# Automated screw-assembly workstation with parts feeders

**Who and why**
- Makers of small steel fittings now drive one screw into each fitting by hand. They want a free-standing machine that feeds, assembles and delivers the fittings while one person refills it.
- Volume: 6 machines a year.

**What it handles**
- Workpiece: steel block 26 × 14 × 10 mm, 27 g, upright edges rounded R3. It is tapped M4 through the middle of its wide face. Either wide face may be up and either end first.
- Screw: M4 × 12, cheese head 7 × 2.6 mm, cross recess PH2.
- Both arrive loose, in boxes of up to 20 kg. A whole box must go in at one filling.

**Targets**
- 1,500 finished workpieces an hour.
- Screws tightened to 1.5 N m, with torque and angle monitored.
- A missing part or a failed screw must not pass unnoticed.
- Finished workpieces leave by gravity.

**Size and mass**
- Floor space: at most 1,750 × 1,750 mm, supply lead excluded.
- Height: at most 1,650 mm, so that a standing person can tip in a box.
- Mass: at most 900 kg, empty.
- It is rolled between places on a level factory floor, then stands firm and level.

**Supplies**
- 220 V single phase, 1,500 W.
- Compressed air at 6 bar, G1/4 connection.

**Safety and surroundings**
- Indoor factory.
- Machine safety to ISO 12100, electrical equipment to IEC 60204-1.
- Emergency stop within reach of the person refilling. After a stop or loss of air, nothing may drop or drift.

# The design

## What 1,500 an hour asks for

One workpiece is due every 2.4 s. The screw travels 12 mm at 0.7 mm pitch, which is 17 turns, or 1.03 s at 1,000 rpm. Approach and return of the driver add about 0.55 s, and a 0.75 s transfer makes 2.3 s. One at a time leaves no room for valves and sensors, so I handle pairs and have 4.8 s for each.

| Choice | Options | Outcome |
|---|---|---|
| Layout | One fixed nest | Load 1.4 s, drive 1.6 s and unload 1.4 s leave 0.4 s for the delays of 18 strokes. Rejected |
| | Straight pallet line | Needs a pallet return and a locating device at each station. Rejected |
| | **Three-station dial** | All stations work in one dwell: 1.6 s plus 0.75 s of indexing |
| Dial drive | Servo table | Holds position only under control or brake. Rejected |
| | **Cam indexer** | The cam's dwell locks the dial |
| Screw supply | Gravity hose | The separator must rise 141 mm to the nose inlet, plus 90 mm for a 45° fall. The screw hopper's rim goes from 1,430 to 1,661 mm. Rejected |
| | **Blown through a hose** | The screw bowl stays low |

## Dial and nests

The stations stand 120° apart. Each nest lies 160 mm from the axis and holds two workpieces 65 mm apart, which leaves 25 mm between the 40 mm drivers.

Pockets have 0.1 mm play a side. A lead-in 2 mm deep at 30° accepts a workpiece placed 1 mm off. At 1.5 N m, the 20 mm straight side of a block presses its pocket with about 75 N at each end, so the pockets are hardened. A 6 mm hole below each clears the screw tip, which comes 2 mm through.

The dial is 400 × 15 mm aluminium. Two drivers press with about 180 N together, their own weight included. Taken as a strip 130 mm wide and 115 mm long, the dial bends about 0.04 mm. Hardened anvils 0.1 mm below it are a backstop for overload.

## Force on each axis

| Axis | Needed | Available |
|---|---|---|
| Dial | 0.135 kg m² × 21 rad/s² ≈ 3 N m | 15 N m × 3 × 0.8 = 36 N m |
| Belt | 15 N m / 28.6 mm = 524 N; at the motor's peak of 25 N m, 874 N | 900 N. The peak comes too close, so the inverter's torque limit must be set to 15 N m |
| Reach, 75 mm | About 1.7 kg to 0.3 m/s in 10 mm: 8 N plus friction | 85 N usable on the rod side at 3 bar |
| Lift, 50 mm | About 0.8 kg: 8 N | 36 N usable on the rod side, which lifts, at 2 bar |
| Driver feed, 62 mm | Keep the bit in its recess: to be tested | 201 mm² × 0.4 MPa = 80 N |

Ball rails guide the reach and driver slides; twin rods guide the lift. Stops with shock absorbers set both reach positions.

## Bringing a screw to the hole

Screws hang by their heads in a 5 mm slot. A shuttle with two notches moves 20 mm and releases one screw on each stroke, to alternate outlets. The hose bore is 8 mm and the screw is 14.6 mm long overall, so it can't turn over.

Two sprung jaws catch the head in a cone and centre the shank. Each spring, compressed 2 mm at 7.2 N/mm, gives 14 N. The nose descends 16 mm with the driver, which puts the screw tip about 0.7 mm into the hole before the bit pushes the head through. Raised, the jaws clear a screw that never started by 6 mm; a new screw waiting in them clears it by only 0.7 mm. Long screws can use that up, so the controls must let the next one in only once the last has passed its torque and angle check.

## Sorting the workpieces

The symmetrical block needs only to lie flat and lengthwise. On a spiral 10 mm wide, a block lying across has its centre 13 mm from the wall and tips off; lengthwise, its centre is at 7 mm. A wiper 11.5 mm above the spiral passes a flat block and removes one standing 14 mm high.

One bowl has two spirals, one for each lane. Each must deliver 26 mm of file in 4.8 s, or 5.4 mm/s. I estimate a climb of at least 50 mm/s, still to be tested. The lanes fall about 52 mm at 7.1°, so this bowl stands 50 mm higher than the screw bowl. They end in a fixed pick block, where the workpieces lie level and still for the grippers.

## Making six machines a year

Six a year doesn't repay dies or moulds. Most shapes are therefore flat profiles, simple folds and blocks milled in few set-ups.

| Pieces | Material | Process and its demand |
|---|---|---|
| Frame | S235 tube, 80 × 80 × 3; mid posts 60 × 80 × 3 | Sawn and welded; pads drilled after welding |
| Table, 15 mm | S235 | Cut from ground plate; stations dowelled to it |
| Panels, doors | DC01, 1.5 mm | Laser-cut, folded where needed |
| Dial, gantry, beams, carriages | 6061-T6 | Laser-cut or milled |
| Nests, separator, screw track, jaws | 42CrMo4 | Milled; wear faces induction hardened |
| Nose blocks | 16MnCr5 | Milled; screw and bit ways case-hardened, threads left soft |
| Lanes, pick block | 7075-T6 | Milled and hard anodised |
| Bowls, hopper bins, chute | 304 stainless | Cut, rolled or folded, then welded; bowl cones spun |
| Bowl-drive bases | Cast iron | Sand cast and turned; about 16 kg steadies each bowl |
| Leaf springs | Spring steel | Laser-cut from hardened strip |

Indexer, gearmotor, rails, cylinders, grippers, driver spindles, linear vibrators, magnets and controls are bought, except for the sensor board.

## Leads, stopping and access

Nothing on the dial needs a wire or tube. Other lines rise through seven table entries, with slack arches to the moving grippers and drivers. The screw hoses hang in free loops so that the noses can fall.

Apart from the isolator, mains controls sit behind a screwed cover, with the valves on the other side of the back panel. Any of the three stop buttons drops the contactor and vents the air. A spring-applied brake holds the dial, pilot check valves hold reaches, lifts and driver slides, and springs keep the grippers shut.

Assembly runs: frame, controls and table, indexer and dial, gantry, bowl drives, tracks, loader and unloader, chute, bowls, level sensors, hoppers, stop post, panels. For service, once hoses and leads are off, six M6 screws release the plate carrying both fastening modules, and its dowels restore its position. The motor slides up 10 mm to free the belt.

## Check against the brief

| Target | Verdict |
|---|---|
| 1,500 an hour | To be tested; estimated cycle 4 s, or 1,800 an hour |
| 1.5 N m, monitored | Spindle gives 2 N m at peak, with torque and angle control; bit cam-out to be tested |
| Faults noticed | Sensors watch nests, pick places and screw hoses; to be tested. A fault stops the machine, as there is no reject outlet |
| Gravity delivery | To be tested: the chute slopes 35°, and tan 35° = 0.70 exceeds the sliding friction of steel on steel or paint, about 0.5, but a block that comes to rest may stick. The chute ends 118 mm inside the table edge and 78 mm above it, so it suits a shallow tray |
| 20 kg box | Room met: the upright part of each bin holds about 14 litres, and 20 kg of loose blocks or screws takes at most about 12. Strength is to be tested at the design load of 25 kg. Slack knobs would let the work hopper slide down 55 mm in its slots, so each hopper stands on two steel stops, 8 mm thick, welded inside its stand; the four knobs only keep it there |
| Floor space | Met without the guard: about 1,567 × 1,557 mm over feet, bowl and hopper, against 1,750 × 1,750 mm |
| Height | Met so far: 1,484 mm of 1,650 mm. The hopper rims lie at 1,430 and 1,480 mm, which is a hard lift with a 20 kg box. A lift-and-tip trolley must raise it, at extra cost and with floor kept free for it. The brief wants a standing person to tip the box in, so the buyer has still to be asked whether a trolley will do |
| Mass | Estimated 785 kg; to be weighed |
| Roll, then stand firm | Six levelling feet take the weight in use. Rolling is **missed**: 7.7 kN is 1.3 kN on each 2 kN castor if all six share it, but the stiff frame may rest on fewer. On three, one takes about half, 7.7 / 2 = 3.9 kN, and more if the weight lies off centre. The guard may bring the machine to 900 kg, or 8.8 / 2 = 4.4 kN, so castors rated for at least 5 kN must replace these, once the off-centre share is worked out; they may need taller feet and more room to swivel. Rolling on them is to be tested |
| 1,500 W | To be measured. With the dial still: drivers 720 + bowls 400 + vibrators 120 + controls 120 = 1,360 W before losses. Losses of a tenth would break the limit, at 1,360 / 0.9 = 1,511 W, so the drivers' current must be limited to what 1.5 N m needs: 720 × 1.5 / 2 = 540 W |
| 6 bar, G1/4 | Met: G1/4 service unit rated for 10 bar, with a shut-off valve and coupling nipple fitted |
| Stop within reach | Met: one stands on a post between the hoppers, 770 + 300 = 1,070 mm above the floor, which is about elbow height. It is some 330 mm to the side of the work hopper's middle and 470 mm to the side of the screw hopper's. The one in the right side panel is only about 600 mm above the floor and 550 mm to the side of the work hopper, so one must stoop for it. Another is at the rear, none at front or left |
| No drop or drift | To be tested: the brake holds the dial, and check valves hold reaches, lifts and driver slides. The level shuttle has none, but it is shut in, with no load to move it. Without a spring, a gripper would let its workpiece fall when the air is vented. Workpiece and screw weigh 29 g; stopped from 0.3 m/s in 5 mm, they pull with 0.029 kg × √(9.8² + 9²) m/s² = 0.39 N. At a friction of 0.1 on two fingers, that takes 0.39 / 0.2 = 1.9 N, and each gripper's spring gives 5 N |
| ISO 12100 | **Missed:** no guard encloses the moving stations. One must be added before use; its doors, their interlocks and its openings for lanes, screw track and chute have still to be worked out. It must also keep within the floor space and height allowed, and within the 115 kg or so left for it and the heavier castors |
| IEC 60204-1 | **Missed:** the four buttons in the right and rear panels lie 437.5 + 160 = 597.5 mm above the floor, and hand controls need at least 600 mm. Their holes must be cut 5 mm higher. The two stop buttons among them also need a yellow background, which isn't in the model yet. The rest is to be tested. The main switch lies about 602 mm above the floor, just over the same minimum, so the frame mustn't be set lower than drawn. Its recess is only 80 mm high, to stay below the frame rail. The reset button is blue, and the one that starts and ends the cycle is white, as the standard bars green for both |

Other points stay open. A work hopper filled to 25 kg holds about 920 workpieces, only 37 minutes' supply at the target rate. The work bowl and its hopper overhang the table by 39 and 49 mm and can be knocked, so the guard must shield them too. Each nose falls by its own weight, so a stiff or badly laid hose could hold it up. The hose's pull must be measured before release; if it outweighs the nose, a spring must be added to draw the nose down.

The model that follows has neither the guard nor the stronger castors, its panel buttons lie too low, and the two stop buttons among them lack their yellow background. All four hold up its release; the trolley must be there by the first filling.

design.py (build123d, millimetres) builds the pieces and their assembly, and ends with product, the parts list, where each made piece names the folder of its shop programs. Part 1 of 6:

FILE: design.py
"""Three-station dial machine: it loads two workpieces, drives a screw into each and unloads them."""

from contextlib import contextmanager
from itertools import product as crossed
from math import acos, atan2, cos, degrees, pi, radians, sin, sqrt, tan

from build123d import *


PX, NX, PY, NY, UP, DOWN = (1, 0, 0), (-1, 0, 0), (0, 1, 0), (0, -1, 0), (0, 0, 1), (0, 0, -1)
ORIGIN = [(0, 0, 0)]


def both(v, about=0):
    return (about - v, about + v)


def grid(*axes):
    """Every combination of the given x, y and z."""
    return list(crossed(*(a if isinstance(a, (tuple, list, range)) else [a] for a in axes)))


def polar(r, angle):
    return (r * cos(radians(angle)), r * sin(radians(angle)))


def ring(r, count, z=0, first=0):
    return [(*polar(r, first + 360 * k / count), z) for k in range(count)]


def shifted(spots, x=0, y=0, z=0):
    return [(a + x, b + y, c + z) for a, b, c in spots]


# ---------------------------------------------------------------- sizes: threads
PITCH = {3: 0.5, 4: 0.7, 5: 0.8, 6: 1, 8: 1.25, 10: 1.5, 12: 1.75, 16: 2}
CLEARANCE = {3: 3.4, 4: 4.5, 5: 5.5, 6: 6.6, 8: 9, 12: 13.5}
COUNTERBORE = {3: 6.5, 4: 8, 5: 10, 6: 11, 8: 15}
CAP_HEAD = {3: (5.5, 2.5), 4: (7, 3), 5: (8.5, 4), 6: (10, 5), 8: (13, 6), 12: (18, 10)}  # ISO 4762: head, key
BUTTON_HEAD = {4: (7.6, 2.2, 2.5), 5: (9.5, 2.75, 3), 6: (10.5, 3.3, 4)}  # ISO 7380: head, height, key
NUT = {4: (7, 3.2), 5: (8, 4.7), 6: (10, 5.2), 16: (24, 14.8)}  # ISO 4032: across flats, height
THIN_NUT = {6: (10, 3), 8: (13, 4), 10: (16, 5)}  # ISO 4035
LOCK_NUT = {5: (8, 4.7), 6: (10, 5.2)}  # ISO 7040, without its collar
WASHER = {8: (8.4, 16, 1.6), 12: (13, 24, 2.5)}  # ISO 7089
THICK_WASHER = (6.4, 17, 3)  # DIN 7349

# ---------------------------------------------------------------- sizes: cabinet
HALF, TOP, TABLE_T, PAD_T = 750, 770, 15, 20
TUBE, TUBE_WALL, TUBE_R, MID_POST = 80, 3, 6, 60
FOOT_H = 120
FRAME_Z = (FOOT_H + PAD_T, TOP - TABLE_T - PAD_T)
RAIL_Z = (FRAME_Z[0] + TUBE / 2, FRAME_Z[1] - TUBE / 2)
POST_AT, SPAN = HALF - TUBE / 2, HALF - TUBE
OPENING_H, OPENING_Z = FRAME_Z[1] - FRAME_Z[0] - 2 * TUBE, sum(FRAME_Z) / 2
DOOR_POST_X, AIR_POST_X = 297, -218
CROSS_RAIL_Y = 320
CORNER_PAD, MID_PAD, FOOT_PLATE, MID_FOOT_PLATE = 180, 200, 170, 150
PAD_SCREWS, MID_PAD_SCREWS = [(118, 62, 0), (62, 118, 0)], [(0, 58, 0)]  # from below, so that the table is smooth
MID_PADS = [Rot(0, 0, a) * Pos(0, -r) for a, r in ((-90, POST_AT), (90, POST_AT), (0, CROSS_RAIL_Y), (180, CROSS_RAIL_Y))]
CASTOR_IN, MID_CASTOR_IN, CASTOR_HOLES = 85, 120, grid(both(30), both(30), 0)  # each wheel swivels clear of its foot
QUARTERS = [Rot(0, 0, a) for a in (0, 90, 180, 270)]
PANEL_T, PANEL_GAP, PANEL_SET = 1.5, 2, 4
TAB, TAB_T, MAGNET_T = 30, 4, 4.5
DOOR_LIP, DOOR_PIN, DOOR_PINS = 22, (6, 8), grid(both(400), 13, -OPENING_H / 2)
DOOR = (-SPAN, DOOR_POST_X - MID_POST / 2)
FAN_BAY = (DOOR_POST_X + MID_POST / 2, SPAN)
AIR_BAY = (-SPAN, AIR_POST_X - MID_POST / 2)
WIDE_BAY = (AIR_POST_X + MID_POST / 2, SPAN)
HANDLES, HANDLE_CUT, HANDLE_RIM = grid(both(365), 0, 85), (116, 66), 10
FAN_AT, FAN_HOLE, FAN_SCREWS = (0, 0, 135), 76, grid(both(35.75), 0, both(35.75))  # 80 mm fan
AIR_RECESS, AIR_RECESS_AT, AIR_RIM = (285, 380, 100), (28, 0, 0), 14
SWITCH_RECESS, SWITCH_RECESS_AT = (100, 80, 26), (-330, 0, 165)  # the main switch must lie at least 600 above the floor
ISOLATOR_SCREWS = grid(both(24), 0, both(24))
AIR_UNIT_AT, AIR_UNIT_SCREWS, AIR_WAY = (20, 0, 85), grid(both(28), 0, 45), (126, 0, 95)
STOP_AT, START_AT, RESET_AT, GLAND_AT = (80, 0, 160), (-10, 0, 160), (-80, 0, 160), (123.5, 0, -178)
SECOND_STOP_AT, AIR_WAY_D, COIL_WAY_D, EXHAUST_AT = (-330, 0, 160), 26, 12.5, (-430, -230, FRAME_Z[0])
SIDE_DUCT, SIDE_DUCT_X, SIDE_DUCT_Y = (30, 40), -622, (-390, 490)
STUD_COLLAR, LUG_T, LUG_L = 2, 1, 24
PLUG_R, PLUG_AT = 18, (-400, 815)

# ---------------------------------------------------------------- sizes: dial; heights from here on are above the table
DIAL_X, DIAL_D, DIAL_T, DIAL_H = -195, 400, 15, 270
TABLE = Pos(DIAL_X, 0, TOP)
LOAD, FASTEN, UNLOAD = STATIONS = [TABLE * Rot(0, 0, a) for a in (60, -60, 180)]  # x runs outward from the dial
NEST_R, PAIR = 160, 32.5
# The workpiece is a steel block with R3 upright edges, tapped M4 through its middle, so it is right with either wide face up and either end first.
WORK = (26, 14, 10)  # radial, across, high; it takes a cheese head screw M4 x 12 (head 7 x 2.6)
NEST, NEST_DEPTH, POCKET_R = (35, 110, 15), 5, 2.5
LEAD_IN, LEAD_ANGLE, TIP_RELIEF_D = 2, 30, 6
NEST_SCREWS, NEST_DOWELS = grid(0, both(12), 0), grid(0, both(48), 0)
SEAT_H = DIAL_H + DIAL_T + NEST[2] - NEST_DEPTH
RISER_X, RISER_Y, RISER_T, RISER_H, RISER_WINDOW = 92, (-197.5, 102.5), 15, 135, (125, 90)
RISER_SCREWS, RISER_DOWELS = grid(both(77), RISER_Y, 0), grid(0, RISER_Y, 0)
DOWEL_HOLE = 11.5  # a blind hole for half of a dowel 20 long
DECK_H = RISER_H + RISER_T
CAM_Y, CAM_H, CAM_SHAFT, STOPS, ROLLERS = -80, 50, 20, 3, 6  # indexer size 80; the camshaft's height is above the deck
INDEXER_Y, INDEXER_H, INDEXER_FOOT = (-160, 72), 100, 14
INDEXER_SCREWS, INDEXER_DOWELS = (grid(x, (-169, 81), 0) for x in (both(70), 0))
FLANGE_D, SPIGOT_D, FLANGE_SCREWS, FLANGE_DOWEL = 90, 30, ring(32, 6), ring(32, 1, first=30)
CLAMP_DISC_T = 6
BELT_CENTRES, PULLEY_TEETH, BELT_PITCH, BELT_W, PULLEY_X = 130, 36, 5, 25, -129  # 5GT, 440 long
PULLEY_R = PULLEY_TEETH * BELT_PITCH / 6.2832 - 0.57
MOTOR_PLATE_T, MOTOR_SHAFT, MOTOR_TRAVEL = 12, 15, (-3, 10)  # the motor slides down to tighten the belt, and up to free it
MOTOR_SCREWS = grid(0, both(36.8), both(36.8))  # 90 mm frame: four M6 on a circle of 104
MOTOR_PLATE_SCREWS, MOTOR_PLATE_W = grid(0, both(44), both(36)), 110
MOTOR_EARTH_AT = (-MOTOR_PLATE_T / 2, MOTOR_PLATE_W / 2, -BELT_CENTRES + 10)
FLAG_X, CAM_SENSOR_Y, SENSOR_BLOCK = 110, 45, (30, 10, 34)
SENSOR_BLOCK_SCREWS = grid(0, 0, both(11))

# ---------------------------------------------------------------- sizes: loader and unloader
LEG, LEG_X, LEG_Y, PORTAL_H = (20, 60), (245, 480), -160, 495
PORTAL_FOOT, PORTAL_FOOT_SCREWS, PORTAL_FOOT_DOWELS = (44, 100, 12), grid(0, both(40), 0), [(-14, -40, 0), (14, 40, 0)]
CROSSBAR_H, CROSSBAR_T = (270, 465), 20
BEAM_X, BEAM_T, BEAM_H = (96, 500), 15, 100
BEAM_FACE = LEG_Y + LEG[1] / 2 + BEAM_T
BEAM_SCREW_H, BEAM_DOWEL_H = (410, 445), 462
REACH, CARRIAGE_X, LIFT = 75, 200, 50
PICK_R = NEST_R + REACH
REACH_RAIL = dict(w=15, h=12.5, length=340, pitch=60, m=4)  # size 15 ball rail
REACH_GUIDE = dict(w=34, length=57, top=24, holes=26, m=4)
REACH_RAIL_AT, REACH_CYLINDER_H = (295, BEAM_FACE, 478), 427
REACH_CYLINDER = dict(bore=20, stroke=80, w=62, t=25, length=148, rod=10, plate=12, holes=(25, 123), m=5)
REACH_SPARE = (REACH_CYLINDER["stroke"] - REACH) / 2  # at each end, so that the stops set the places
LIFT_CYLINDER = dict(bore=16, stroke=LIFT, w=54, t=21, length=108, rod=8, plate=8, holes=(43, 93), m=4)
CARRIAGE, CARRIAGE_H = (60, 10), (400, 570)
CARRIAGE_Y = BEAM_FACE + REACH_GUIDE["top"]
PUSH_SCREWS = both(15)
LIFT_H = CARRIAGE_H[1] - LIFT_CYLINDER["length"]
LIFT_BLOCK_X, LIFT_BLOCK_W, LIFT_BLOCK_T, LIFT_BLOCK_LIP, LIFT_SCREWS = (-26, 12), 28, 40, 6, (-21, 0)
ARM_H = LIFT_H - 1 - LIFT_CYLINDER["plate"]
ARM_Y, ARM_T = (CARRIAGE_Y + CARRIAGE[1] + 1, 50), 10
ARM_SCREWS, ARM_DOWELS = grid(0, -58, (-6, -34)), grid(0, -75, (-8, -27))
GRIPPER, GRIPPER_H, GRIPPER_SCREWS = (24, 34, 52), 388, grid(12, both(8), 32)
JAW_Y, JAW_STROKE, FINGER_T, FINGER_L, FINGER_SCREWS = (6, 15), 3, 6, 37, grid(3, 10.5, (-4.5, -11.5))
JAW_GAP = 2  # an open finger to the workpiece; the rest of the stroke presses
STOP_BLOCK, STOP_BLOCK_FOOT, STOP_BLOCK_SCREWS = (24, 56, 20), 52, (-4, 44)
SHOCK_Y = CARRIAGE_Y + CARRIAGE[1] / 2 - (BEAM_FACE - BEAM_T / 2)
STOP_BLOCK_X = (NEST_R - 52, PICK_R + 52)
DUCT_X, DUCT_SCREWS = 400, grid(both(70), 0, 0)
BOX, BOX_AT, BOX_SCREWS = (32, 50, 76), (484, BEAM_FACE, 452), grid(0, 0, (-22, 28))
LIFT_ARCH, GRIPPER_ARCH = (90, 62), (170, 130)  # the crown of a tube's slack, behind and above its end
CHUTE_AT, CHUTE_W, CHUTE_L, CHUTE_WALL, CHUTE_SLOPE, CHUTE_T = (220, 228), 210, 262, 55, 35, 2
CHUTE_SCREW_H, CHUTE_BRACKET_X, CHUTE_BRACKET_T = (120, 165), (20, 120), 6

# ---------------------------------------------------------------- sizes: gantry and fastening modules
CHEEK_X, CHEEK_Y, CHEEK_T, GANTRY_H, GANTRY_BASE_T = (270, 365), 65, 15, 580, 12
CHEEK_NOSE, CHEEK_SHOULDER = (230, 325), (300, 430)
CHEEK_SCREWS = grid((288, 347), both(CHEEK_Y + CHEEK_T / 2), 0)
GANTRY_SCREWS = grid((288, 347), both(35), 0)
GANTRY_DOWELS, CHEEK_DOWELS = (grid(sum(CHEEK_X) / 2, both(y), 0) for y in (45, CHEEK_Y + CHEEK_T / 2))
CROSS_T, CROSS_SCREW_H, CROSS_DOWEL_H = 15, (335, 450, 555), 390
CROSS_FACE = CHEEK_NOSE[0] - CROSS_T
HEAD_PLATE_X, HEAD_PLATE_T, HEAD_SCREWS = 181, 12, (-60, 0, 60)
FEED = 62  # to the depth stop: the head seats at 60, and the sprung holder takes the rest
NOSE_TRAVEL = 16  # the nose goes down with the slide until the screw's tip is in the hole; drawn back, it passes over one that never started
FEED_RAIL = dict(w=12, h=8, length=225, pitch=25, m=3)  # size 12 miniature ball rail
FEED_GUIDE = dict(w=27, length=45, top=13, holes=20, m=3)
FEED_RAIL_H, FEED_GUIDE_H, NOSE_GUIDE_H, RAIL_SEAT = 456, 520, 384, 1
SLIDE, SLIDE_H = (16, 44, 99), 465
GUIDE_FACE = CROSS_FACE + RAIL_SEAT - FEED_GUIDE["top"]
SLIDE_X = GUIDE_FACE - SLIDE[0] / 2
SHELF_T, SHELF_SCREWS = 12, both(7)
DRIVER, DRIVER_SCREWS = (40, 125), grid(both(15.5), both(15.5), 0)
CHUCK_D, CHUCK_END_H, BIT_D, BIT_TIP_H = 14, 446, 4, 366
FEED_CYLINDER = dict(bore=16, stroke=70, d=22, nose=16, pitch=1.5, neck=17, rod=6, stub=38)  # ISO 6432: WF 22 and AM 16
NOSE_CARRIER_H, NOSE_CARRIER_W = (357, 405), SLIDE[1] + 1
NOSE_BAR_X, NOSE_BAR_H, NOSE_BAR_W, NOSE_BAR_SCREWS = 186, (325, NOSE_CARRIER_H[0] - NOSE_TRAVEL), 120, grid(0, both(50), 333)
LINK, LINK_H, LINK_SCREW_H, LINK_PIN_H, LINK_SLOT = (14, 3), (358, 496), (366, 384), 485, 6.5
NOSE_T, NOSE_H, FORK_H, FORK_ANGLE, FORK_L, SCREW_WAY = 34, (335, 411), 352, 30, 62, 8.5
NOSE_SCREWS, NOSE_DOWELS = [(16, 362), (-16, 386)], grid(both(13.5), 400)
NOSE_JAW_X, NOSE_JAW_W, NOSE_JAW_H, NOSE_PIVOT_H, NOSE_JAW_SWING = (7.5, 16.5), 12, (326, 371), 351, 6  # a head passes at 4 degrees
JAW_FOOT_H, JAW_CONE_R, JAW_CONE_ANGLE, JAW_THROAT_R = NOSE_H[0] - 0.4, 4.8, 30, 2.1  # the cone catches the head, the throat centres the shank
JAW_SPRING = dict(wire=0.8, outer=6, active_coils=4, free_length=10.5, fitted_length=8.5)  # 14 N
JAW_SPRING_X, JAW_SPRING_H, JAW_SPRING_SEAT = 6, 364, 6.3
HOSE_D, HOSE_BORE, HOSE_SOCKET, HOSE_THREAD = 10, 8, 10.2, (16, 1.5)
HOSE_LOOP = [((277, 115, 595), (0, 0.2, 1)), ((202, 156, 682), (-1, 0.3, 0)), ((123, 151, 583), (0, -0.3, -1))]  # spot and heading of its flanks and crown
GANTRY_BOX_AT = (318, CHEEK_Y + CHEEK_T, 370)
RING_SENSOR_AT, RING_SENSOR, RING_REACH, RING_SCREWS = (250, CHEEK_Y + CHEEK_T, 420), (35, 36, 16), 22, grid(both(12), 0, 0)
BRIDGE_X, BRIDGE_H, BRIDGE_T, BRIDGE_SCREWS = (146, 340), 253, 12, (285, 325)
ANVIL_H, ANVIL_SHANK, ANVIL_GAP, BRIDGE_NOSE_W = 3, (7.98, 12), 0.1, 92  # it slides in 8 H7, and is set with a feeler gauge under the dial
SEPARATOR_X, SEPARATOR, SEPARATOR_H = 250, (40, 100, 32.5), BRIDGE_H + BRIDGE_T  # its top is the ledge that the heads ride on
SHUTTLE_W, SHUTTLE_Y, SHUTTLE_FLOOR, SHUTTLE_PLAY, SHUTTLE_STROKE = 20, (-10, 40), 18.5, 0.2, 20
CATCH_X, DROP_X, DROP_D, HEAD_WAY, FUNNEL_D = 6.4, -1.5, 8, (7.4, 3.6), 19  # a notch takes one screw at CATCH_X, and no part of the next
SEPARATOR_SCREWS, LID_SCREWS, LID_T = grid(0, both(38), 0), grid(both(15), both(36), 0), 10
OUTLETS, JETS = (grid(x, both(SHUTTLE_STROKE), 0) for x in (0, DROP_X))
END_PLATE_T, END_PLATE_SCREWS, SHUTTLE_AXIS_H = 12, grid(both(13), 0, 12), 25.5
SHUTTLE_CYLINDER = dict(bore=10, stroke=25, d=15, nose=12, pitch=1.25, neck=12, rod=4, stub=28)  # ISO 6432: WF 16 and AM 12
SHUTTLE_SPARE = 2  # of the cylinder's stroke, so that the ends of the shuttle's way set both its places

# ---------------------------------------------------------------- sizes: tracks
VIBRATOR, VIBRATOR_EARS, VIBRATOR_TOP, SHAKE = (140, 60, 128), grid(both(55), both(39), 0), grid(both(50), both(9.5), 0), 0.25
PEDESTAL, PEDESTAL_FOOT_L, PEDESTAL_SCREWS, COLUMN = (130, 96, 12), 170, grid(both(75), both(38), 0), 60
TRACK_X, TRACK, TRACK_SLOT, TRACK_H, TRACK_DRIVE_X = (271, 586), (30, 22), (5, 14), 298, 465
TRACK_COVER, TRACK_COVER_GAP, TRACK_COVER_SCREWS = (18, 6), 3.2, grid((-175, -85, 5, 80), 11, 0)
PHOTO_SENSOR, PHOTO_SCREWS, SIGHT_D = ((-22, 5), 14, 5.5), grid((-17, -9), 0, 0), 4  # from its lens
TRACK_SENSOR_AT, STAY = (559, -TRACK[0] / 2, TRACK_H - 9), (20, 125, 2)
SHIM_T, LANE_STEP = 2, 1  # each track is shimmed to end a little above what follows it, and to begin below its bowl's outlet
LANE_X, LANE_L, LANE_W, LANE_FLOOR, LANE_WALL, LANE_SLOPE = 285, 417, 30, 8, 12, 7.1
LANE_WAY, LANE_CARRIER, LANE_SCREWS = WORK[1] + 0.8, (150, 96, 10), grid((-60, 0, 60), 0, 0)
LANE_MOUTH, LANE_SENSOR_X = (14, 19), 130
LANE_COVER, LANE_COVER_SCREWS = (380, 16, 2), grid((-165, -55, 55, 165), 11, 0)
LANES = LOAD * Pos(LANE_X, 0, SEAT_H + LANE_STEP) * Rot(0, -LANE_SLOPE, 0) * Pos(LANE_L / 2, 0, 0)
LANE_DROP = LANE_FLOOR + LANE_CARRIER[2] + VIBRATOR[2] + SHIM_T + PEDESTAL[2]
LANE_COLUMN_X, _, LANE_COLUMN_H = (LOAD.inverse() * LANES * Pos(0, 0, -LANE_DROP)).position
PICK_BLOCK_X, PICK_BLOCK_W, PICK_BLOCK_H, PICK_POST_X = (212, 282), 100, (280, SEAT_H + WORK[2] + 1), 228
PICK_SCREWS, PICK_DOWELS, PICK_WAY, PICK_MOUTH = grid(0, both(9), 0), grid(0, both(21), 0), WORK[1] + 1, (6, 17)
PICK_COVER_X, PICK_COVER_T, PICK_COVER_SCREWS = (251, 272), 2, grid(261.5, both(15), 0)
FINGER_ROOM, PICK_SENSOR_X = (10, 15, 5), 226

# ---------------------------------------------------------------- sizes: bowl feeders and hoppers
BOWL_SIDE, SCREW_BOWL_X, WORK_BOWL_X, FEEDER_PLATE_T, WORK_BOWL_LIFT = 150, 650, 790, 12, 50
SCREW_FEEDER, WORK_FEEDER = FASTEN * Pos(SCREW_BOWL_X, BOWL_SIDE), LOAD * Pos(WORK_BOWL_X, -BOWL_SIDE)
FEEDER_PLATE = ((-272, 120), (-200, 190))
FEEDER_PLATE_SCREWS = grid((-254, 102), 172, 0) + [(102, -182, 0), (-254, -80, 0)]
FEEDER_SPACERS = ring(150, 3, first=90)
MOUNT_D, MOUNT_H, MOUNT_R, MOUNT_ANGLES = 30, 19, 105, (60, 180, 300)  # a mount is 20 high, and sinks 1 under drive and bowl
MOUNTS = [(*polar(MOUNT_R, a), 0) for a in MOUNT_ANGLES]
CLEAT, CLEAT_SCREW = (70, 26, 6), 52
BASE_D, BASE_RIM, HUB_D, BASE_H = 262, 30, 206, 52
DISC_D, DISC_T, DRIVE_H = 200, 20, 212
SPRING_R, SPRING_LEAN, LEAF, LEAF_HOLES = 68, 30, (36, 3, 124), 49
LEAF_SCREWS = grid(both(10), 0, -LEAF_HOLES)
SEAT_BLOCK_H, SEAT_BLOCK_BACK, SEAT_SCREWS = 28.5, 19, grid(both(11), -11, 0)
SPRING_ROOM = DRIVE_H - DISC_T - MOUNT_H - BASE_H
SPRING_PLACES = [Rot(0, 0, a) * Pos(SPRING_R, 0) for a in (0, 120, 240)]
ARMATURE, ARMATURE_SCREWS, MAGNET_GAP, MAGNET_SCREWS = (50, 44, 12), grid(both(15), 0, 0), 0.8, grid(both(33), 0, 0)
COVER_T, COVER_Z, COVER_SCREW_Z, COVER_SCREWS, COIL_LEAD_Z = 1.5, (MOUNT_H + BASE_RIM + 1, 189), 61, (30, 150, 270), 100
TWIST, SEAM = 0.2, 0.05  # the most that a bowl twists each way; its controller sets the stroke
POT_D, POT_H, BOWL_T, BOWL_FLOOR_T, CONE_H = 230, 110, 2, 4, 20
SPIRAL, SPIRAL_RISE = (10, 3), 72  # a workpiece that lies across it tips off
SPIRAL_PITCH, EXITS = {-1: 36, 1: 40}, {-1: (-50,), 1: (0, 180)}  # by hand of the bowl; the work bowl has a spiral and an exit for each lane
SPIRAL_R, SPIRAL_Z = POT_D / 2 - BOWL_T - SPIRAL[0] / 2 - 0.2, BOWL_FLOOR_T - SPIRAL[1] / 2
FLOOR_NOTCH, EXIT_ANGLE, RETURN_ANGLE, RETURN_Z = 31, 42, 14, (33, 52)
WIPER_REACH, WIPER_T, WIPER_GAP, WIPER_AHEAD = 12, 4, WORK[2] + 1.5, 70
GUIDE, GUIDE_AT, GUIDE_ANGLE = (72, 12), (112.5, 192), -80
SLOT_WIPER, SLOT_WIPER_GAP, SLOT_WIPER_AT, SLOT_WIPER_ANGLE = (60, 12), 3.3, (132, 50), 69
PAN_R, PAN_Z, PAN_OPEN, PAN_FLAT = 176, (32, 95), 86, 131
OUTLET_Z, OUTLET_T, WORK_OUTLET_L = 72, 3, 89  # its face lies 1 below the spiral's end
CHANNEL_W, FENCE, FENCE_T, FLARE = WORK[1] + 1.6, 6, 6, (32, 7)
WORK_EXIT_R, SCREW_EXIT_R, INNER_R, OUTER_R, OUTER_LEAVES = 105.6, 96, 129, 162, 76
YOKE, YOKE_SLOT, YOKE_SCREWS = (46, 24, 13.5), 10.5, grid(both(15), both(7.5), 0)
HOPPER_SIDE, BIN, BIN_T, BIN_H, THROAT, THROAT_H, MOUTH_H = 295, 310, 1.5, (510, 660), 110, 372, 425
STAND, STAND_T, STAND_FOOT, STAND_FOOT_X, STAND_SCREWS = (257, 160, 310), 3, (46, 190, 8), 132, grid(10, both(80), 0)
STAND_PLAY = 0.5  # a side, for the coats of stand and cheek; the knobs draw the stand's wings in
HOPPER_CHEEK_W, HOPPER_CHEEK_H, HOPPER_KNOBS = 144, 150, grid(0, both(42), 235)
HOPPER_STOP = (8, 30)
BIN_SCREWS, BIN_SCREW_AT = both(50), 20
TRAY_Y, TRAY_W, TRAY_H = (-215, 66), 130, (345, 415)
GATE_W, GATE_H, GATE_SCREWS, GATE_TRAVEL = 120, (378, 562), grid(both(30), 0, 530), 36
FRONT_SLOTS = grid(both(100), 385)
LEVEL_POST_AT, LEVEL_POST_H, LEVEL_ARM_H, LEVEL_ARM_L, LEVEL_HEADING, ROD_D = 155, 430, 370, 210, 53, 12
LEVEL_REACH, ROD_HOLE, CLAMP_OFFSET, CLAMP, LEVEL_FOOT_SCREWS = 142, 12.2, 18, 24, grid(both(19), 0, 0)

# ---------------------------------------------------------------- sizes: controls
BACK_PANEL, BACK_PANEL_T, PANEL_PAD, PANEL_PAD_T = (1200, 555), 6, 40, 12
CONTROLS = Pos(0, -CROSS_RAIL_Y - TUBE / 2 - PANEL_PAD_T - BACK_PANEL_T, OPENING_Z)
BACK_PANEL_SCREWS = (-560, 0, 560)
CABLE_WINDOWS, CABLE_WINDOW, WINDOW_Z = (-370, 0, 370), (350, 70), 172
UNIT_Z, UNIT_H, UNIT_SCREWS = 20, 130, grid(0, 0, both(72))
VALVES_X, INVERTER_X, DRIVER_UNITS_X, BOARD_X = -430, -505, (-430, -365), 105
FEEDER_UNITS_X = range(-300, 1, 60)
VALVES, VALVES_SCREWS = Pos(VALVES_X, BACK_PANEL_T, UNIT_Z) * Rot(0, 0, 180), grid(both(92), 0, 0)  # on the panel's back, apart from the electrics
BOARD, BOARD_HOLES, SPACER_H, BOARD_LAMP_Y = (150, 70, 1.6), grid((-70, 0, 70), both(30), 0), 10, 4
BOARD_INPUTS, BOARD_SUPPLY, BOARD_OUTPUT = grid((-60, -41.5, -9.5, 26.5, 48.5, 60.5), 20, 0), (-45, -20, 0), (35, -20, 0)
GEAR_X, GEAR_L = -160, 760
TRUNK_Z, TRUNK_SCREWS = -105, grid((-330, 0, 330), 0, 0)
DIN_Z, DIN_SCREWS = -190, grid((-365, -90, 150, 365), 0, 0)  # EN 60715 rail, 35 x 7.5
DIN_X = dict(breakers=-480, contactor=-400, relay=-340, supply=-280, plc=-140, terminals=100)
GEAR_COVER, GEAR_COVER_Z, GEAR_COVER_RIM, LEAD_GAP = (790, 135), (-245, 130), 22, 11.5  # leads pass the gap, a finger doesn't
GEAR_COVER_SCREWS = grid(both(GEAR_COVER[0] / 2 + 12), 0, (-190, 80))
LEAD_Y, FLOOR_RUN_Z, SENSOR_LEAD_D = -7.2, FRAME_Z[0] + 5, 2.5
GROMMET_D, PORT_D, PORTS = 40, 10, grid(both(7), both(7))
GROMMETS = dict(dial=TABLE * Pos(150, -30), unloader=UNLOAD * Pos(414, -235), loader=LOAD * Pos(414, -235), gantry=FASTEN * Pos(318, 112),
                screw=FASTEN * Pos(450, 385), work=LOAD * Pos(590, -180), stop=Pos(613, 137, TOP))
STOP_POST, STOP_BAR, STOP_BAR_SCREWS, STOP_H = Pos(655, 130, TOP), (20, 60, 335), grid(0, both(18), 0), 300  # between the hoppers, its button at elbow height
STOP_BOX, STOP_BOX_SCREWS = (68, 55), grid(both(19), 0, both(27))
STOP_FACE = STOP_POST * Pos(STOP_BAR[0] / 2, 0, STOP_H) * Rot(0, 0, 90)

# ---------------------------------------------------------------- materials and finishes
STEEL, SHEET, STAINLESS, ALUMINIUM, HARD_ALUMINIUM = "mild steel S235", "steel DC01", "stainless steel 304", "aluminium 6061-T6", "aluminium 7075-T6"
ALLOY_STEEL, CASE_STEEL = "alloy steel 42CrMo4", "case-hardening steel 16MnCr5"
BEIGE, BLUE_GREY, GREY, DARK, BLACK = "#b09b88 paint", "#9aa0b5 paint", "#8a8a8a paint", "#3a3a3a paint", "#1c1c1c plastic"
BROWN, ORANGE, GREEN, RED, DARK_RED = "#8a460a paint", "#b85c0a paint", "#08b408 paint", "#b00000 paint", "#620404 paint"
LIGHT, OLIVE, PURPLE, MID_GREY = "#a9afc6 paint", "#96960a paint", "#55548f paint", "#666666 paint"

PIECES = {}


def made(material, finish, **more):
    """Enters a piece that the shop makes in the parts list, under its function's name."""
    def enter(make):
        folder = make.__name__[5:]
        look = finish.replace("paint", "anodised") if "aluminium" in material else finish
        PIECES[folder.replace("_", " ").capitalize()] = {"folder": folder, "material": material, "finish": look, **more}
        return make
    return enter


def bought(what, finish, grams, *threads, **more):
    """Enters a bought piece, with the threads that it comes with."""
    def enter(make):
        PIECES[make.__name__[5:].replace("_", " ").capitalize()] = {"bought": what, "finish": finish, "grams": grams, "threads": sum(threads, []), **more}
        return make
    return enter


def thread(m, spots, way, length, pitch=None, male=False):
    return [{"male": male, "d": m, "pitch": pitch or PITCH[m], "from": list(p), "to": list(Vector(p) + Vector(way) * length)} for p in spots]


# ---------------------------------------------------------------- features, used inside BuildPart
CUT = Mode.SUBTRACT


def block(x, y, z, mode=Mode.ADD):
    """A box between the given limits."""
    with Locations((sum(x) / 2, sum(y) / 2, sum(z) / 2)):
        Box(abs(x[1] - x[0]), abs(y[1] - y[0]), abs(z[1] - z[0]), mode=mode)


def across(axis, span):
    """The sketch plane square to an axis, from which a positive extrusion covers the span."""
    return {"x": Plane.YZ.offset(min(span)), "y": Plane.XZ.offset(-max(span)), "z": Plane.XY.offset(min(span))}[axis]


def prism(corners, axis, span, r=0, mode=Mode.ADD):
    """An outline, with its corners rounded by r, extruded along an axis."""
    plane = across(axis, span)
    with BuildSketch(plane) as outline:
        Polygon(*corners, align=None)
        if r:
            fillet(outline.vertices(), r)
    extrude(outline.sketch, amount=abs(span[1] - span[0]), dir=plane.z_dir, mode=mode)


def slab(u, v, axis, span, r, mode=Mode.ADD):
    """A rectangle with round corners, extruded along an axis."""
    prism([(u[0], v[0]), (u[1], v[0]), (u[1], v[1]), (u[0], v[1])], axis, span, r, mode)


def slots(width, length, centres, axis, span, angle=90):
    with BuildSketch(across(axis, span)) as outline:
        with Locations(*centres):
            SlotCenterToCenter(length, width, rotation=angle)
    extrude(outline.sketch, amount=abs(span[1] - span[0]), mode=CUT)


def turned(profile, at=(0, 0, 0), way=UP, mode=Mode.ADD):
    """A profile of (radius, length) points, revolved about an axis."""
    frame = Plane(at, z_dir=way)
    with BuildSketch(Plane(at, x_dir=frame.x_dir, z_dir=-frame.y_dir)) as half:
        Polygon(*profile, align=None)
    revolve(half.sketch, Axis(at, way), mode=mode)


def rounds(d, spots, way, length, mode=Mode.ADD):
    with Locations(*(Plane(p, z_dir=way) for p in spots)):
        Cylinder(d / 2, length, align=(Align.CENTER, Align.CENTER, Align.MIN), mode=mode)


def hexagon(flats, at, way, length, mode=Mode.ADD):
    with BuildSketch(Plane(at, z_dir=way)) as outline:
        RegularPolygon(flats / 2, 6, major_radius=False)
    extrude(outline.sketch, amount=length, mode=mode)


HOLE_TABLE = []  # every hole enters itself here, with what is done to it after the drill


def drilled(d, spots, way, depth, **then):
    rounds(d, spots, way, depth, CUT)
    HOLE_TABLE.extend({"at": Vector(p), "way": Vector(way), "d": d, "depth": depth, **then} for p in spots)


def reamed(d, spots, way, depth):
    """H7."""
    drilled(d, spots, way, depth, ream=d)


def seated(d, spots, way, depth):
    """With a flat floor, for a spring."""
    drilled(d, spots, way, depth, flat=True)


def opened(d, spots, way, depth, **then):
    """Widens the mouth of a smaller hole; the step is the drill's point of 118 degrees."""
    drilled(d, spots, way, depth, point=118, **then)
    with Locations(*(Plane(p, z_dir=way).offset(depth) for p in spots)):
        Cone(d / 2, 0, 0.3 * d, align=(Align.CENTER, Align.CENTER, Align.MIN), mode=CUT)


def cleared(m, spots, way, depth, **then):
    drilled(CLEARANCE[m], spots, way, depth, **then)


def counterbored(m, spots, way, depth, sink=None):
    sink = sink or m + 0.5
    cleared(m, spots, way, depth, counterbore=COUNTERBORE[m], sink=sink)
    rounds(COUNTERBORE[m], spots, way, sink, CUT)


def countersunk(m, spots, way, depth):
    """For ISO 10642 heads, 2.24 d across."""
    cleared(m, spots, way, depth, countersink=2.24 * m)
    with Locations(*(Plane(p, z_dir=way) for p in spots)):
        Cone(1.12 * m, m / 2, 0.62 * m, align=(Align.CENTER, Align.CENTER, Align.MIN), mode=CUT)


def tapped(m, spots, way, depth, spare=3):
    """A blind thread, with its core drilled some pitches deeper."""
    rounds(m, spots, way, depth, CUT)
    drilled(round(m - PITCH[m], 1), spots, way, depth + spare * PITCH[m], tap=m, pitch=PITCH[m], tap_depth=depth)


def tapped_through(m, spots, way, depth, pitch=None):
    drilled(m, spots, way, depth, tap=m, pitch=pitch or PITCH[m])


def edge(at, outward, inner):
    """A bend's start on a sheet's inner face: y leads off the sheet, z is the side that it folds to."""
    return Plane(at, x_dir=Vector(outward).cross(Vector(inner)), z_dir=inner)


def flange(start, width, angle, t, leg, r=None):
    """A bend and the flat beyond it; leg is that flat's length or its outline. Gives the flat's plane."""
    r = r or t
    with BuildSketch(Plane(start.from_local_coords((0, 0, -t / 2)), x_dir=start.x_dir, z_dir=start.y_dir)) as root:
        Rectangle(width, t)
    revolve(root.sketch, Axis(start.from_local_coords((0, 0, r)), start.x_dir), angle)
    flat = Plane(start.location * Pos(0, 0, r) * Rot(angle, 0, 0) * Pos(0, 0, -r))
    with BuildSketch(flat) as outline:
        Polygon(*(leg if isinstance(leg, list) else [(-width / 2, 0), (width / 2, 0), (width / 2, leg), (-width / 2, leg)]), align=None)
    extrude(outline.sketch, amount=t, dir=-flat.z_dir)
    return flat


def sector(r, z, angles, mode=Mode.ADD):
    """Part of a ring about z."""
    with BuildSketch(Plane.XZ.rotated((0, 0, angles[0]))) as section:
        with Locations((sum(r) / 2, sum(z) / 2)):
            Rectangle(r[1] - r[0], z[1] - z[0])
    revolve(section.sketch, Axis.Z, angles[1] - angles[0], mode=mode)


def band(start, legs, offsets, z, flare=0):
    """A strip between two offsets to the left of a course. A leg is a length, or a radius and an angle, both negative in a right-hand bend;
    flare sets the strip's start further to the left."""
    bent = lambda r, angle: Pos(0, r) * Rot(0, 0, angle) * Pos(0, -r)
    beside = lambda place, offset: (place * Pos(0, offset + flare * (place is start))).position
    with BuildSketch(Plane.XY.offset(z[0])) as outline:
        with BuildLine():
            here = start
            Line(*(beside(here, o) for o in offsets))
            for leg in legs:
                there = here * (bent(*leg) if isinstance(leg, tuple) else Pos(leg, 0))
                for o in offsets:
                    if isinstance(leg, tuple):
                        ThreePointArc(beside(here, o), beside(here * bent(leg[0], leg[1] / 2), o), beside(there, o))
                    else:
                        Line(beside(here, o), beside(there, o))
                here = there
            Line(*(beside(here, o) for o in offsets))
        make_face()
    extrude(outline.sketch, amount=z[1] - z[0], dir=UP)


def tube(w, h, length, r=TUBE_R):
    """Hollow section along z."""
    slab(both(w / 2), both(h / 2), "z", length, r)
    slab(both(w / 2 - TUBE_WALL), both(h / 2 - TUBE_WALL), "z", length, r - TUBE_WALL, CUT)


def within(frame, place, spots):
    """Spots of a piece that stands at place, in another frame."""
    return [tuple((frame.inverse() * place * Pos(p)).position) for p in spots]


def facing(at, z, x=None):
    return Plane(at, x_dir=x, z_dir=z).location


# ---------------------------------------------------------------- standard parts
def shank(m, length):
    lead = min(0.12 * m, 0.6)
    turned([(0, 0), (m / 2, 0), (m / 2, lead - length), (m / 2 - lead, -length), (0, -length)])


def make_cap_screw(m, length):
    head, key = CAP_HEAD[m]
    with BuildPart() as p:
        shank(m, length)
        turned([(0, 0), (head / 2, 0), (head / 2, 0.9 * m), (0.45 * head, m), (0, m)])
        hexagon(key, (0, 0, m), DOWN, 0.55 * m, CUT)
    return p.part


def make_button_screw(m, length):
    head, height, key = BUTTON_HEAD[m]
    with BuildPart() as p:
        shank(m, length)
        turned([(0, 0), (head / 2, 0), (head / 2, 0.15 * height), (0.45 * head, 0.4 * height), (0.21 * head, height), (0, height)])
        hexagon(key, (0, 0, height), DOWN, 0.6 * height, CUT)
    return p.part


def make_countersunk_screw(m, length):
    with BuildPart() as p:
        shank(m, length)
        turned([(0, 0), (1.12 * m, 0), (m / 2, -0.62 * m), (0, -0.62 * m)])
        hexagon(0.62 * m, (0, 0, 0), DOWN, 0.44 * m, CUT)
    return p.part


def make_set_screw(m, length):
    with BuildPart() as p:
        shank(m, length)
        hexagon(m / 2, (0, 0, 0), DOWN, 0.4 * length, CUT)
    return p.part


def make_hexagon_bolt(m, length):
    with BuildPart() as p:
        shank(m, length)
        hexagon(NUT[m][0], (0, 0, 0), UP, 2 * m / 3)
    return p.part


def make_nut(m, sizes=NUT):
    flats, height = sizes[m]
    with BuildPart() as p:
        hexagon(flats, (0, 0, 0), UP, height)
        tapped_through(m, ORIGIN, UP, height)
    return p.part


def make_thin_nut(m):
    return make_nut(m, THIN_NUT)


def make_lock_nut(m):
    flats, height = LOCK_NUT[m]
    with BuildPart() as p:
        hexagon(flats, (0, 0, 0), UP, height)
        turned([(0, height), (0.47 * flats, height), (0.4 * flats, height + 0.3 * m), (0, height + 0.3 * m)])
        tapped_through(m, ORIGIN, UP, height + 0.3 * m)
    return p.part


def make_dowel(d, length):
    with BuildPart() as p:
        rounds(d, ORIGIN, UP, length)
        chamfer(p.edges().filter_by(GeomType.CIRCLE), d / 10)
    return p.part


def make_washer(m):
    bore, outside, t = WASHER[m]
    with BuildPart() as p:
        rounds(outside, ORIGIN, UP, t)
        drilled(bore, ORIGIN, UP, t)
    return p.part


# ---------------------------------------------------------------- cabinet
def frame_tube(w, length):
    """Upright tube about its middle, with the vent that a closed weldment needs."""
    tube(w, TUBE, both(length / 2))
    drilled(6.5, [(0, TUBE / 2, length / 2 - 120)], NY, TUBE_WALL)


@made(STEEL, BEIGE)
def make_corner_post():
    with BuildPart() as p:
        frame_tube(TUBE, FRAME_Z[1] - FRAME_Z[0])
    return p.part


@made(STEEL, BEIGE)
def make_frame_rail():
    with BuildPart() as p:
        tube(TUBE, TUBE, both(SPAN))
        drilled(20, [(TUBE / 2, 0, 0)], NX, TUBE_WALL)  # the vent, in the underside; a middle foot's stud rises into it
    return p.part


@made(STEEL, BEIGE)
def make_panel_pad():  # welded to the cross rails, it carries the back panel or the side duct
    with BuildPart() as p:
        block(both(PANEL_PAD / 2), (0, PANEL_PAD_T), both(PANEL_PAD / 2))
        tapped_through(6, ORIGIN, PY, PANEL_PAD_T)
    return p.part


@made(STEEL, BEIGE)
def make_mid_post():
    with BuildPart() as p:
        frame_tube(MID_POST, OPENING_H)
    return p.part


@made(STEEL, BEIGE)
def make_corner_pad():
    with BuildPart() as p:
        slab((-TUBE / 2, CORNER_PAD - TUBE / 2), (-TUBE / 2, CORNER_PAD - TUBE / 2), "z", (0, PAD_T), TUBE_R)
        cleared(8, PAD_SCREWS, UP, PAD_T)
    return p.part


@made(STEEL, BEIGE)
def make_mid_pad():
    with BuildPart() as p:
        slab(both(MID_PAD / 2), (-TUBE / 2, TUBE), "z", (0, PAD_T), 3)
        cleared(8, MID_PAD_SCREWS, UP, PAD_T)
    return p.part


def foot_plate(y, castor):
    with BuildPart() as p:
        slab((-TUBE / 2, FOOT_PLATE - TUBE / 2 + castor[0] - CASTOR_IN), y, "z", (0, PAD_T), TUBE_R)
        tapped_through(16, ORIGIN, UP, PAD_T)
        tapped_through(8, shifted(CASTOR_HOLES, *castor), UP, PAD_T)
    return p.part


@made(STEEL, BEIGE)
def make_corner_foot_plate():
    return foot_plate((-TUBE / 2, FOOT_PLATE - TUBE / 2), (CASTOR_IN, CASTOR_IN))


@made(STEEL, BEIGE)
def make_mid_foot_plate():
    return foot_plate(both(MID_FOOT_PLATE / 2), (MID_CASTOR_IN, 0))


@made(SHEET, BEIGE)
def make_cabinet_floor():  # stitch-welded under the rails, between the foot plates
    plates = HALF - FOOT_PLATE - 1
    with BuildPart() as p:
        block(both(SPAN + 15), both(SPAN + 15), (-PANEL_T, 0))
        for s in both(1):
            for x, y in ((plates, (-HALF, -plates)), (plates + CASTOR_IN - MID_CASTOR_IN, both(MID_FOOT_PLATE / 2 + 1)), (plates, (plates, HALF))):
                block((s * x, s * HALF), y, (-PANEL_T, 0), CUT)
        drilled(20.5, [(*EXHAUST_AT[:2], 0)], DOWN, PANEL_T)
    return p.part


@made(STEEL, BEIGE)
def make_panel_tab():
    with BuildPart() as p:
        block(both(TAB / 2), (0, TAB_T), both(TAB / 2))
        tapped_through(4, ORIGIN, PY, TAB_T)
    return p.part


@bought("levelling foot 120 x M16, 15 kN", "#262626 plastic", 650, thread(16, [(0, 0, FOOT_H + 18)], DOWN, 70, male=True))
def make_levelling_foot():
    with BuildPart() as p:
        turned([(0, 0), (57, 0), (60, 3), (60, 20), (52, 28), (20, 52), (0, 52)])
        hexagon(24, (0, 0, 52), UP, 14)
        rounds(16, [(0, 0, 66)], UP, FOOT_H + 18 - 66)
    return p.part


@bought("plate castor 75, 2 kN, off the floor while the feet are down", LIGHT, 800)
def make_castor():  # its wheel and swivel turn; it is drawn as one solid
    with BuildPart() as p:
        slab(both(40), both(40), "z", (-4, 0), 8)
        rounds(56, [(0, 0, -4)], DOWN, 14)
        for y in ((-21, -17), (17, 21)):
            prism([(-18, -18), (18, -18), (32, -72), (20, -80), (6, -72)], "y", y)
        rounds(75, [(20, -15, -66)], PY, 30)
        rounds(14, [(20, -23, -66)], PY, 46)
        cleared(8, CASTOR_HOLES, DOWN, 4)
    return p.part


def table_screws():
    return [s for q in QUARTERS for s in within(Pos(), q * Pos(-POST_AT, -POST_AT), PAD_SCREWS)] + [s for pad in MID_PADS for s in within(Pos(), pad, MID_PAD_SCREWS)]


def hopper_place(feeder, hand):
    return feeder * Pos(0, -hand * HOPPER_SIDE) * Rot(0, 0, 180 if hand > 0 else 0)


def stand_feet(hopper):
    return [hopper * Rot(0, 0, a) * Pos(STAND_FOOT_X, 0) for a in (0, 180)]


def level_place(feeder, hand):
    return feeder * Pos(-LEVEL_POST_AT, -hand * LEVEL_POST_AT) * Rot(0, 0, hand * LEVEL_HEADING)


@made(STEEL, "#6b6b6b paint")
def make_top_plate():  # from plate that is sold ground flat on both faces; the dial and the three stations are dowelled to it
    on = lambda place, spots: within(Pos(0, 0, TOP), place, spots)
    feet = [s * Pos(x, LEG_Y) for s in (LOAD, UNLOAD) for x in LEG_X] + [LOAD * Pos(PICK_POST_X, 0)]
    m8 = [s for foot in feet for s in on(foot, PORTAL_FOOT_SCREWS)] + on(FASTEN, GANTRY_SCREWS)
    m8 += on(SCREW_FEEDER, FEEDER_PLATE_SCREWS) + on(WORK_FEEDER, FEEDER_SPACERS)
    dowels = [s for foot in feet for s in on(foot, PORTAL_FOOT_DOWELS)] + on(FASTEN, GANTRY_DOWELS) + on(TABLE, RISER_DOWELS)
    m8 += [s for feeder in ((SCREW_FEEDER, -1), (WORK_FEEDER, 1)) for foot in stand_feet(hopper_place(*feeder)) for s in on(foot, STAND_SCREWS)]
    with BuildPart() as p:
        slab(both(HALF - 2), both(HALF - 2), "z", (-TABLE_T, 0), 20)
        tapped(8, shifted(table_screws(), z=-TABLE_T), UP, 10.3, spare=1.5)
        cleared(8, on(TABLE, RISER_SCREWS) + on(STOP_POST, STOP_BAR_SCREWS), DOWN, TABLE_T)
        tapped_through(8, m8, DOWN, TABLE_T)
        reamed(6, dowels, DOWN, TABLE_T)
        tapped_through(6, on(LOAD * Pos(LANE_COLUMN_X, 0), PEDESTAL_SCREWS), DOWN, TABLE_T)
        tapped_through(5, on(level_place(WORK_FEEDER, 1), LEVEL_FOOT_SCREWS), DOWN, TABLE_T)
        drilled(GROMMET_D, [s for g in GROMMETS.values() for s in on(g, ORIGIN)], DOWN, TABLE_T)
    return p.part


@bought("cable entry 40, push-in, IP54: four membranes that stay shut until pierced, and grip a lead of 3 to 10", "#555555 plastic", 14, material="TPE")
def make_cable_bush():
    r = GROMMET_D / 2
    with BuildPart() as p:
        turned([(0, 2), (r + 3, 2), (r + 3, 0), (r, 0), (r, -TABLE_T), (r + 0.5, -TABLE_T), (r - 0.5, -TABLE_T - 4), (r - 1.5, -TABLE_T - 4), (r - 1.5, -3), (0, -3)])
        drilled(PORT_D, [(x, y, 2) for x, y in PORTS], DOWN, 5)
    return p.part


def grommet(d):
    """For a hole of d in sheet, whose middle lies at z = 0."""
    r = d / 2
    with BuildPart() as p:
        turned([(r - 2.5, -4), (r - 0.5, -4), (r + 0.7, -1.1), (r, -1.1), (r, 1.1), (r + 2, 1.1), (r + 2, 3), (r - 2.5, 3)])
    return p.part


@bought("rubber grommet for a hole of 26", "black rubber", 2, material="rubber")
def make_air_grommet():
    return grommet(AIR_WAY_D)


@bought("rubber grommet for a hole of 12.5", "black rubber", 1, material="rubber")
def make_coil_grommet():
    return grommet(COIL_WAY_D)


@bought("mains plug 220 V 16 A with earth, on its lead", BLACK, 90)
def make_mains_plug():
    with BuildPart() as p:
        turned([(0, 0), (8, 0), (9, 20), (PLUG_R, 32), (PLUG_R, 60), (0, 60)], way=PY)
        rounds(4.8, [(x, 60, z) for x, z, _ in ring(10, 3, first=90)], PY, 18)
    return p.part


def tabs(bay):
    """Where a panel is held, and the way to the tube that carries each tab."""
    x, z = (bay[1] - bay[0] - TAB) / 2, (OPENING_H - TAB) / 2
    if bay in (DOOR, AIR_BAY):
        return [((s * x, 0, h), (s, 0, 0)) for s in both(1) for h in both(120)]
    spread = both(200) if bay == WIDE_BAY else [0]
    return [((s * x, 0, 0), (s, 0, 0)) for s in both(1)] + [((u, 0, s * z), (0, 0, s)) for s in both(1) for u in spread]


def panel(bay):
    slab(both((bay[1] - bay[0]) / 2 - PANEL_GAP), both(OPENING_H / 2 - PANEL_GAP), "y", (0, PANEL_T), 2)
    cleared(4, [spot for spot, _ in tabs(bay)], PY, PANEL_T)


def window(size, at, r=2):
    slab(both(size[0] / 2, at[0]), both(size[1] / 2, at[2]), "y", (0, PANEL_T), r, CUT)


@made(SHEET, BLUE_GREY)
def make_door():  # its lip stands over two pins in the lower rail, and four magnets keep it upright; it is tilted out by its pulls, then lifted off
    half, low = (DOOR[1] - DOOR[0]) / 2 - PANEL_GAP, 2 * PANEL_T - OPENING_H / 2
    with BuildPart() as p:
        block(both(half), (0, PANEL_T), (low, OPENING_H / 2 - PANEL_GAP))
        flange(edge((0, PANEL_T, low), DOWN, PY), 2 * half, 90, PANEL_T, DOOR_LIP - 2 * PANEL_T)
        slots(DOOR_PIN[0] + 2, 2, [(x, y) for x, y, _ in DOOR_PINS], "z", (-OPENING_H / 2, low))
        for at in HANDLES:
            window(HANDLE_CUT, at)
    return p.part


@bought("weld pin ISO 13918 UT 6 x 8", "zinc steel", 2, material="steel")
def make_door_pin():
    d, length = DOOR_PIN
    with BuildPart() as p:
        rounds(d + 1.5, ORIGIN, UP, 1)  # its welding flange
        rounds(d, ORIGIN, UP, length)
        chamfer(p.edges().sort_by(Axis.Z)[-1], 0.6)
    return p.part


@made(SHEET, BLUE_GREY)
def make_fan_panel():
    with BuildPart() as p:
        panel(FAN_BAY)
        for k in range(-5, 6):  # the grille
            slots(3, 2 * sqrt((FAN_HOLE / 2 - 4) ** 2 - (6 * k) ** 2), [(FAN_AT[0], FAN_AT[2] + 6 * k)], "y", (0, PANEL_T), 0)
        cleared(4, shifted(FAN_SCREWS, *FAN_AT), PY, PANEL_T)
    return p.part


@made(SHEET, BLUE_GREY)
def make_air_panel():
    with BuildPart() as p:
        panel(AIR_BAY)
        window(AIR_RECESS, AIR_RECESS_AT)
    return p.part


@made(SHEET, BLUE_GREY)
def make_air_rim():
    w, h, _ = AIR_RECESS
    with BuildPart() as p:
        slab(both(w / 2 + AIR_RIM), both(h / 2 + AIR_RIM), "y", (0, PANEL_T), 4)
        window(AIR_RECESS, (0, 0, 0))
    return p.part


@made(SHEET, BLUE_GREY)
def make_switch_panel():
    with BuildPart() as p:
        panel(WIDE_BAY)
        window(SWITCH_RECESS, SWITCH_RECESS_AT)
    return p.part


@made(SHEET, BLUE_GREY)
def make_vent_panel():
    with BuildPart() as p:
        panel(WIDE_BAY)
        slots(6, 180, grid(280, range(-170, -50, 15)), "y", (0, PANEL_T), 0)
        drilled(22.5, [SECOND_STOP_AT], PY, PANEL_T)  # IEC 60947-5-1, 22 mm
    return p.part


@made(SHEET, BLUE_GREY)
def make_inlet_panel():
    with BuildPart() as p:
        panel(FAN_BAY)
        drilled(22.5, [STOP_AT, START_AT, RESET_AT], PY, PANEL_T)  # IEC 60947-5-1, 22 mm
        drilled(20.5, [GLAND_AT], PY, PANEL_T)  # M20 gland
    return p.part


@made(SHEET, BLUE_GREY)
def make_plain_panel():
    with BuildPart() as p:
        panel(AIR_BAY)
    return p.part

def recess(w, h, depth):
    """A tray behind a panel: its floor's face lies at y = 0, its walls come forward."""
    t = PANEL_T
    block(both(w / 2 - t), (0, t), both(h / 2 - t))
    for way, out, wide in ((PX, w, h), (NX, w, h), (UP, h, w), (DOWN, h, w)):
        flange(edge(Vector(way) * (out / 2 - t), way, NY), wide - 2 * t - 1, 90, t, depth - 2 * t)


@made(SHEET, BLUE_GREY)
def make_air_recess():
    with BuildPart() as p:
        recess(*AIR_RECESS)
        cleared(5, shifted(AIR_UNIT_SCREWS, *AIR_UNIT_AT), PY, PANEL_T)
        drilled(AIR_WAY_D, [AIR_WAY], PY, PANEL_T)
    return p.part


@made(SHEET, BLUE_GREY)
def make_switch_recess():
    with BuildPart() as p:
        recess(*SWITCH_RECESS)
        cleared(4, ISOLATOR_SCREWS, PY, PANEL_T)
        drilled(12.5, ORIGIN, PY, PANEL_T)
    return p.part


@bought("flush pull 136 x 86, snap-in", "#4a4a4a plastic", 45, material="ABS")
def make_flush_pull():
    w, h = HANDLE_CUT[0] / 2, HANDLE_CUT[1] / 2
    with BuildPart() as p:
        slab(both(w + HANDLE_RIM), both(h + HANDLE_RIM), "y", (-3, 0), 4)
        slab(both(w - 0.1), both(h - 0.1), "y", (0, 24), 2)
        for s in both(1):
            prism([(PANEL_T, s * (h - 1)), (PANEL_T, s * (h + 0.5)), (8, s * (h - 1))], "x", both(20))
        slab(both(w - 2), both(h - 2), "y", (-3, 22), 2, CUT)
        block(both(w - 1), (-3, 1), (2, h - 1))
    return p.part


@bought("pot magnet 16 with M4 stud, 20 N", "zinc steel", 7, thread(4, [(0, MAGNET_T, 0)], PY, 6, male=True))
def make_door_magnet():
    with BuildPart() as p:
        rounds(16, ORIGIN, PY, MAGNET_T)
        rounds(4, [(0, MAGNET_T, 0)], PY, 6)
    return p.part


@bought("fan 80 x 25, 24 V 2 W", BLUE_GREY, 85, thread(4, FAN_SCREWS, PY, 25))
def make_fan():  # its rotor is drawn as one with its frame
    with BuildPart() as p:
        slab(both(40), both(40), "y", (0, 25), 4)
        drilled(FAN_HOLE, ORIGIN, PY, 25)
        rounds(34, [(0, 1, 0)], PY, 24)
        block(both(39), (22, 25), both(2))
        with Locations(*(Rot(0, a, 0) * Pos(26, 10, 0) * Rot(50, 0, 0) for a in range(0, 360, 60))):
            Box(21, 20, 1.2)
        tapped_through(4, FAN_SCREWS, PY, 25)
    return p.part


@bought("bezel for an 80 mm fan", BLACK, 14)
def make_fan_bezel():
    with BuildPart() as p:
        turned([(36, 0), (46, 0), (46, 5), (36, 5)], way=NY)
        rounds(13, FAN_SCREWS, NY, 2)
        cleared(4, FAN_SCREWS, NY, 5)
        drilled(8.5, shifted(FAN_SCREWS, y=-2), NY, 3)
    return p.part


ISOLATOR = "main switch, rotary, 2 poles, 230 V 20 A, lockable"


@bought(ISOLATOR, MID_GREY, 160, thread(4, ISOLATOR_SCREWS, PY, 10))
def make_isolator():
    with BuildPart() as p:
        slab(both(31), both(31), "y", (0, 60), 4)
        tapped(4, ISOLATOR_SCREWS, PY, 10)
        drilled(8.1, ORIGIN, PY, 20)
    return p.part


@bought(ISOLATOR, "#c00000 plastic", 30)
def make_isolator_knob():
    with BuildPart() as p:
        rounds(8, [(0, 19.9, 0)], NY, 24)
        turned([(0, 4), (27, 4), (27, 16), (24, 20), (0, 20)], way=NY)
        slab(both(7), (-36, 27), "y", (-42, -16), 5)
    return p.part


@bought("air service unit G1/4, 10 bar: filter, regulator with gauge, pressure switch and 24 V soft-start and dump valve", "#c4c8d4 paint", 1300,
        thread(13.16, [(-80, -40, 0)], PX, 10, 1.337))
def make_air_unit():
    with BuildPart() as p:
        block(both(40), (-3, 0), (-20, 55))
        block(both(76), (-55, -3), both(14))
        for x in (-54, 0, 54):
            slab(both(26, x), (-66, -14), "z", both(24), 8)
        for x in both(54):
            turned([(0, 24), (25, 24), (25, 70), (23, 72), (23, 140), (16, 158), (9, 160), (9, 175), (5, 177), (5, 200), (0, 200)], (x, -40, 0), DOWN)
        turned([(0, 24), (20, 24), (20, 44), (17, 46), (17, 85), (0, 85)], (0, -40, 0))
        rounds(42, [(0, -66, 0)], NY, 18)
        block((38, 70), (-58, -22), (24, 66))
        drilled(13.16, [(-80, -40, 0)], PX, 10)
        cleared(5, AIR_UNIT_SCREWS, NY, 3)
    return p.part


@bought("shut-off slide valve G1/4 with a swivel elbow and a coupling nipple", "#14148c paint", 110, thread(13.16, ORIGIN, PX, 8, 1.337, male=True))
def make_air_valve():  # its sleeve slides; it is drawn as one solid
    with BuildPart() as p:
        turned([(0, -8), (6.58, -8), (6.58, 0), (10, 0), (10, 8), (14, 8), (14, 38), (10, 38), (10, 44), (0, 44)], way=NX)
        block((-58, -42), both(8), both(8))
        rounds(12, [(-50, 0, 0)], DOWN, 30)
    return p.part


STOP_BUTTON = "emergency stop 22 mm, two NC contacts, 24 V 2 A"


@bought(STOP_BUTTON, "#c00000 plastic", 40, thread(22, ORIGIN, PY, 14, 1.5, male=True))
def make_stop_button():  # its stroke and the start button's are left out
    with BuildPart() as p:
        turned([(0, -14), (11, -14), (11, 0), (15, 0), (15, 12), (20, 14), (20, 22), (14, 27), (0, 28)], way=NY)
    return p.part


def contact_block():
    with BuildPart() as p:
        slab(both(16), both(20), "y", (0, 48), 3)
        drilled(22, ORIGIN, PY, 16)
    return p.part
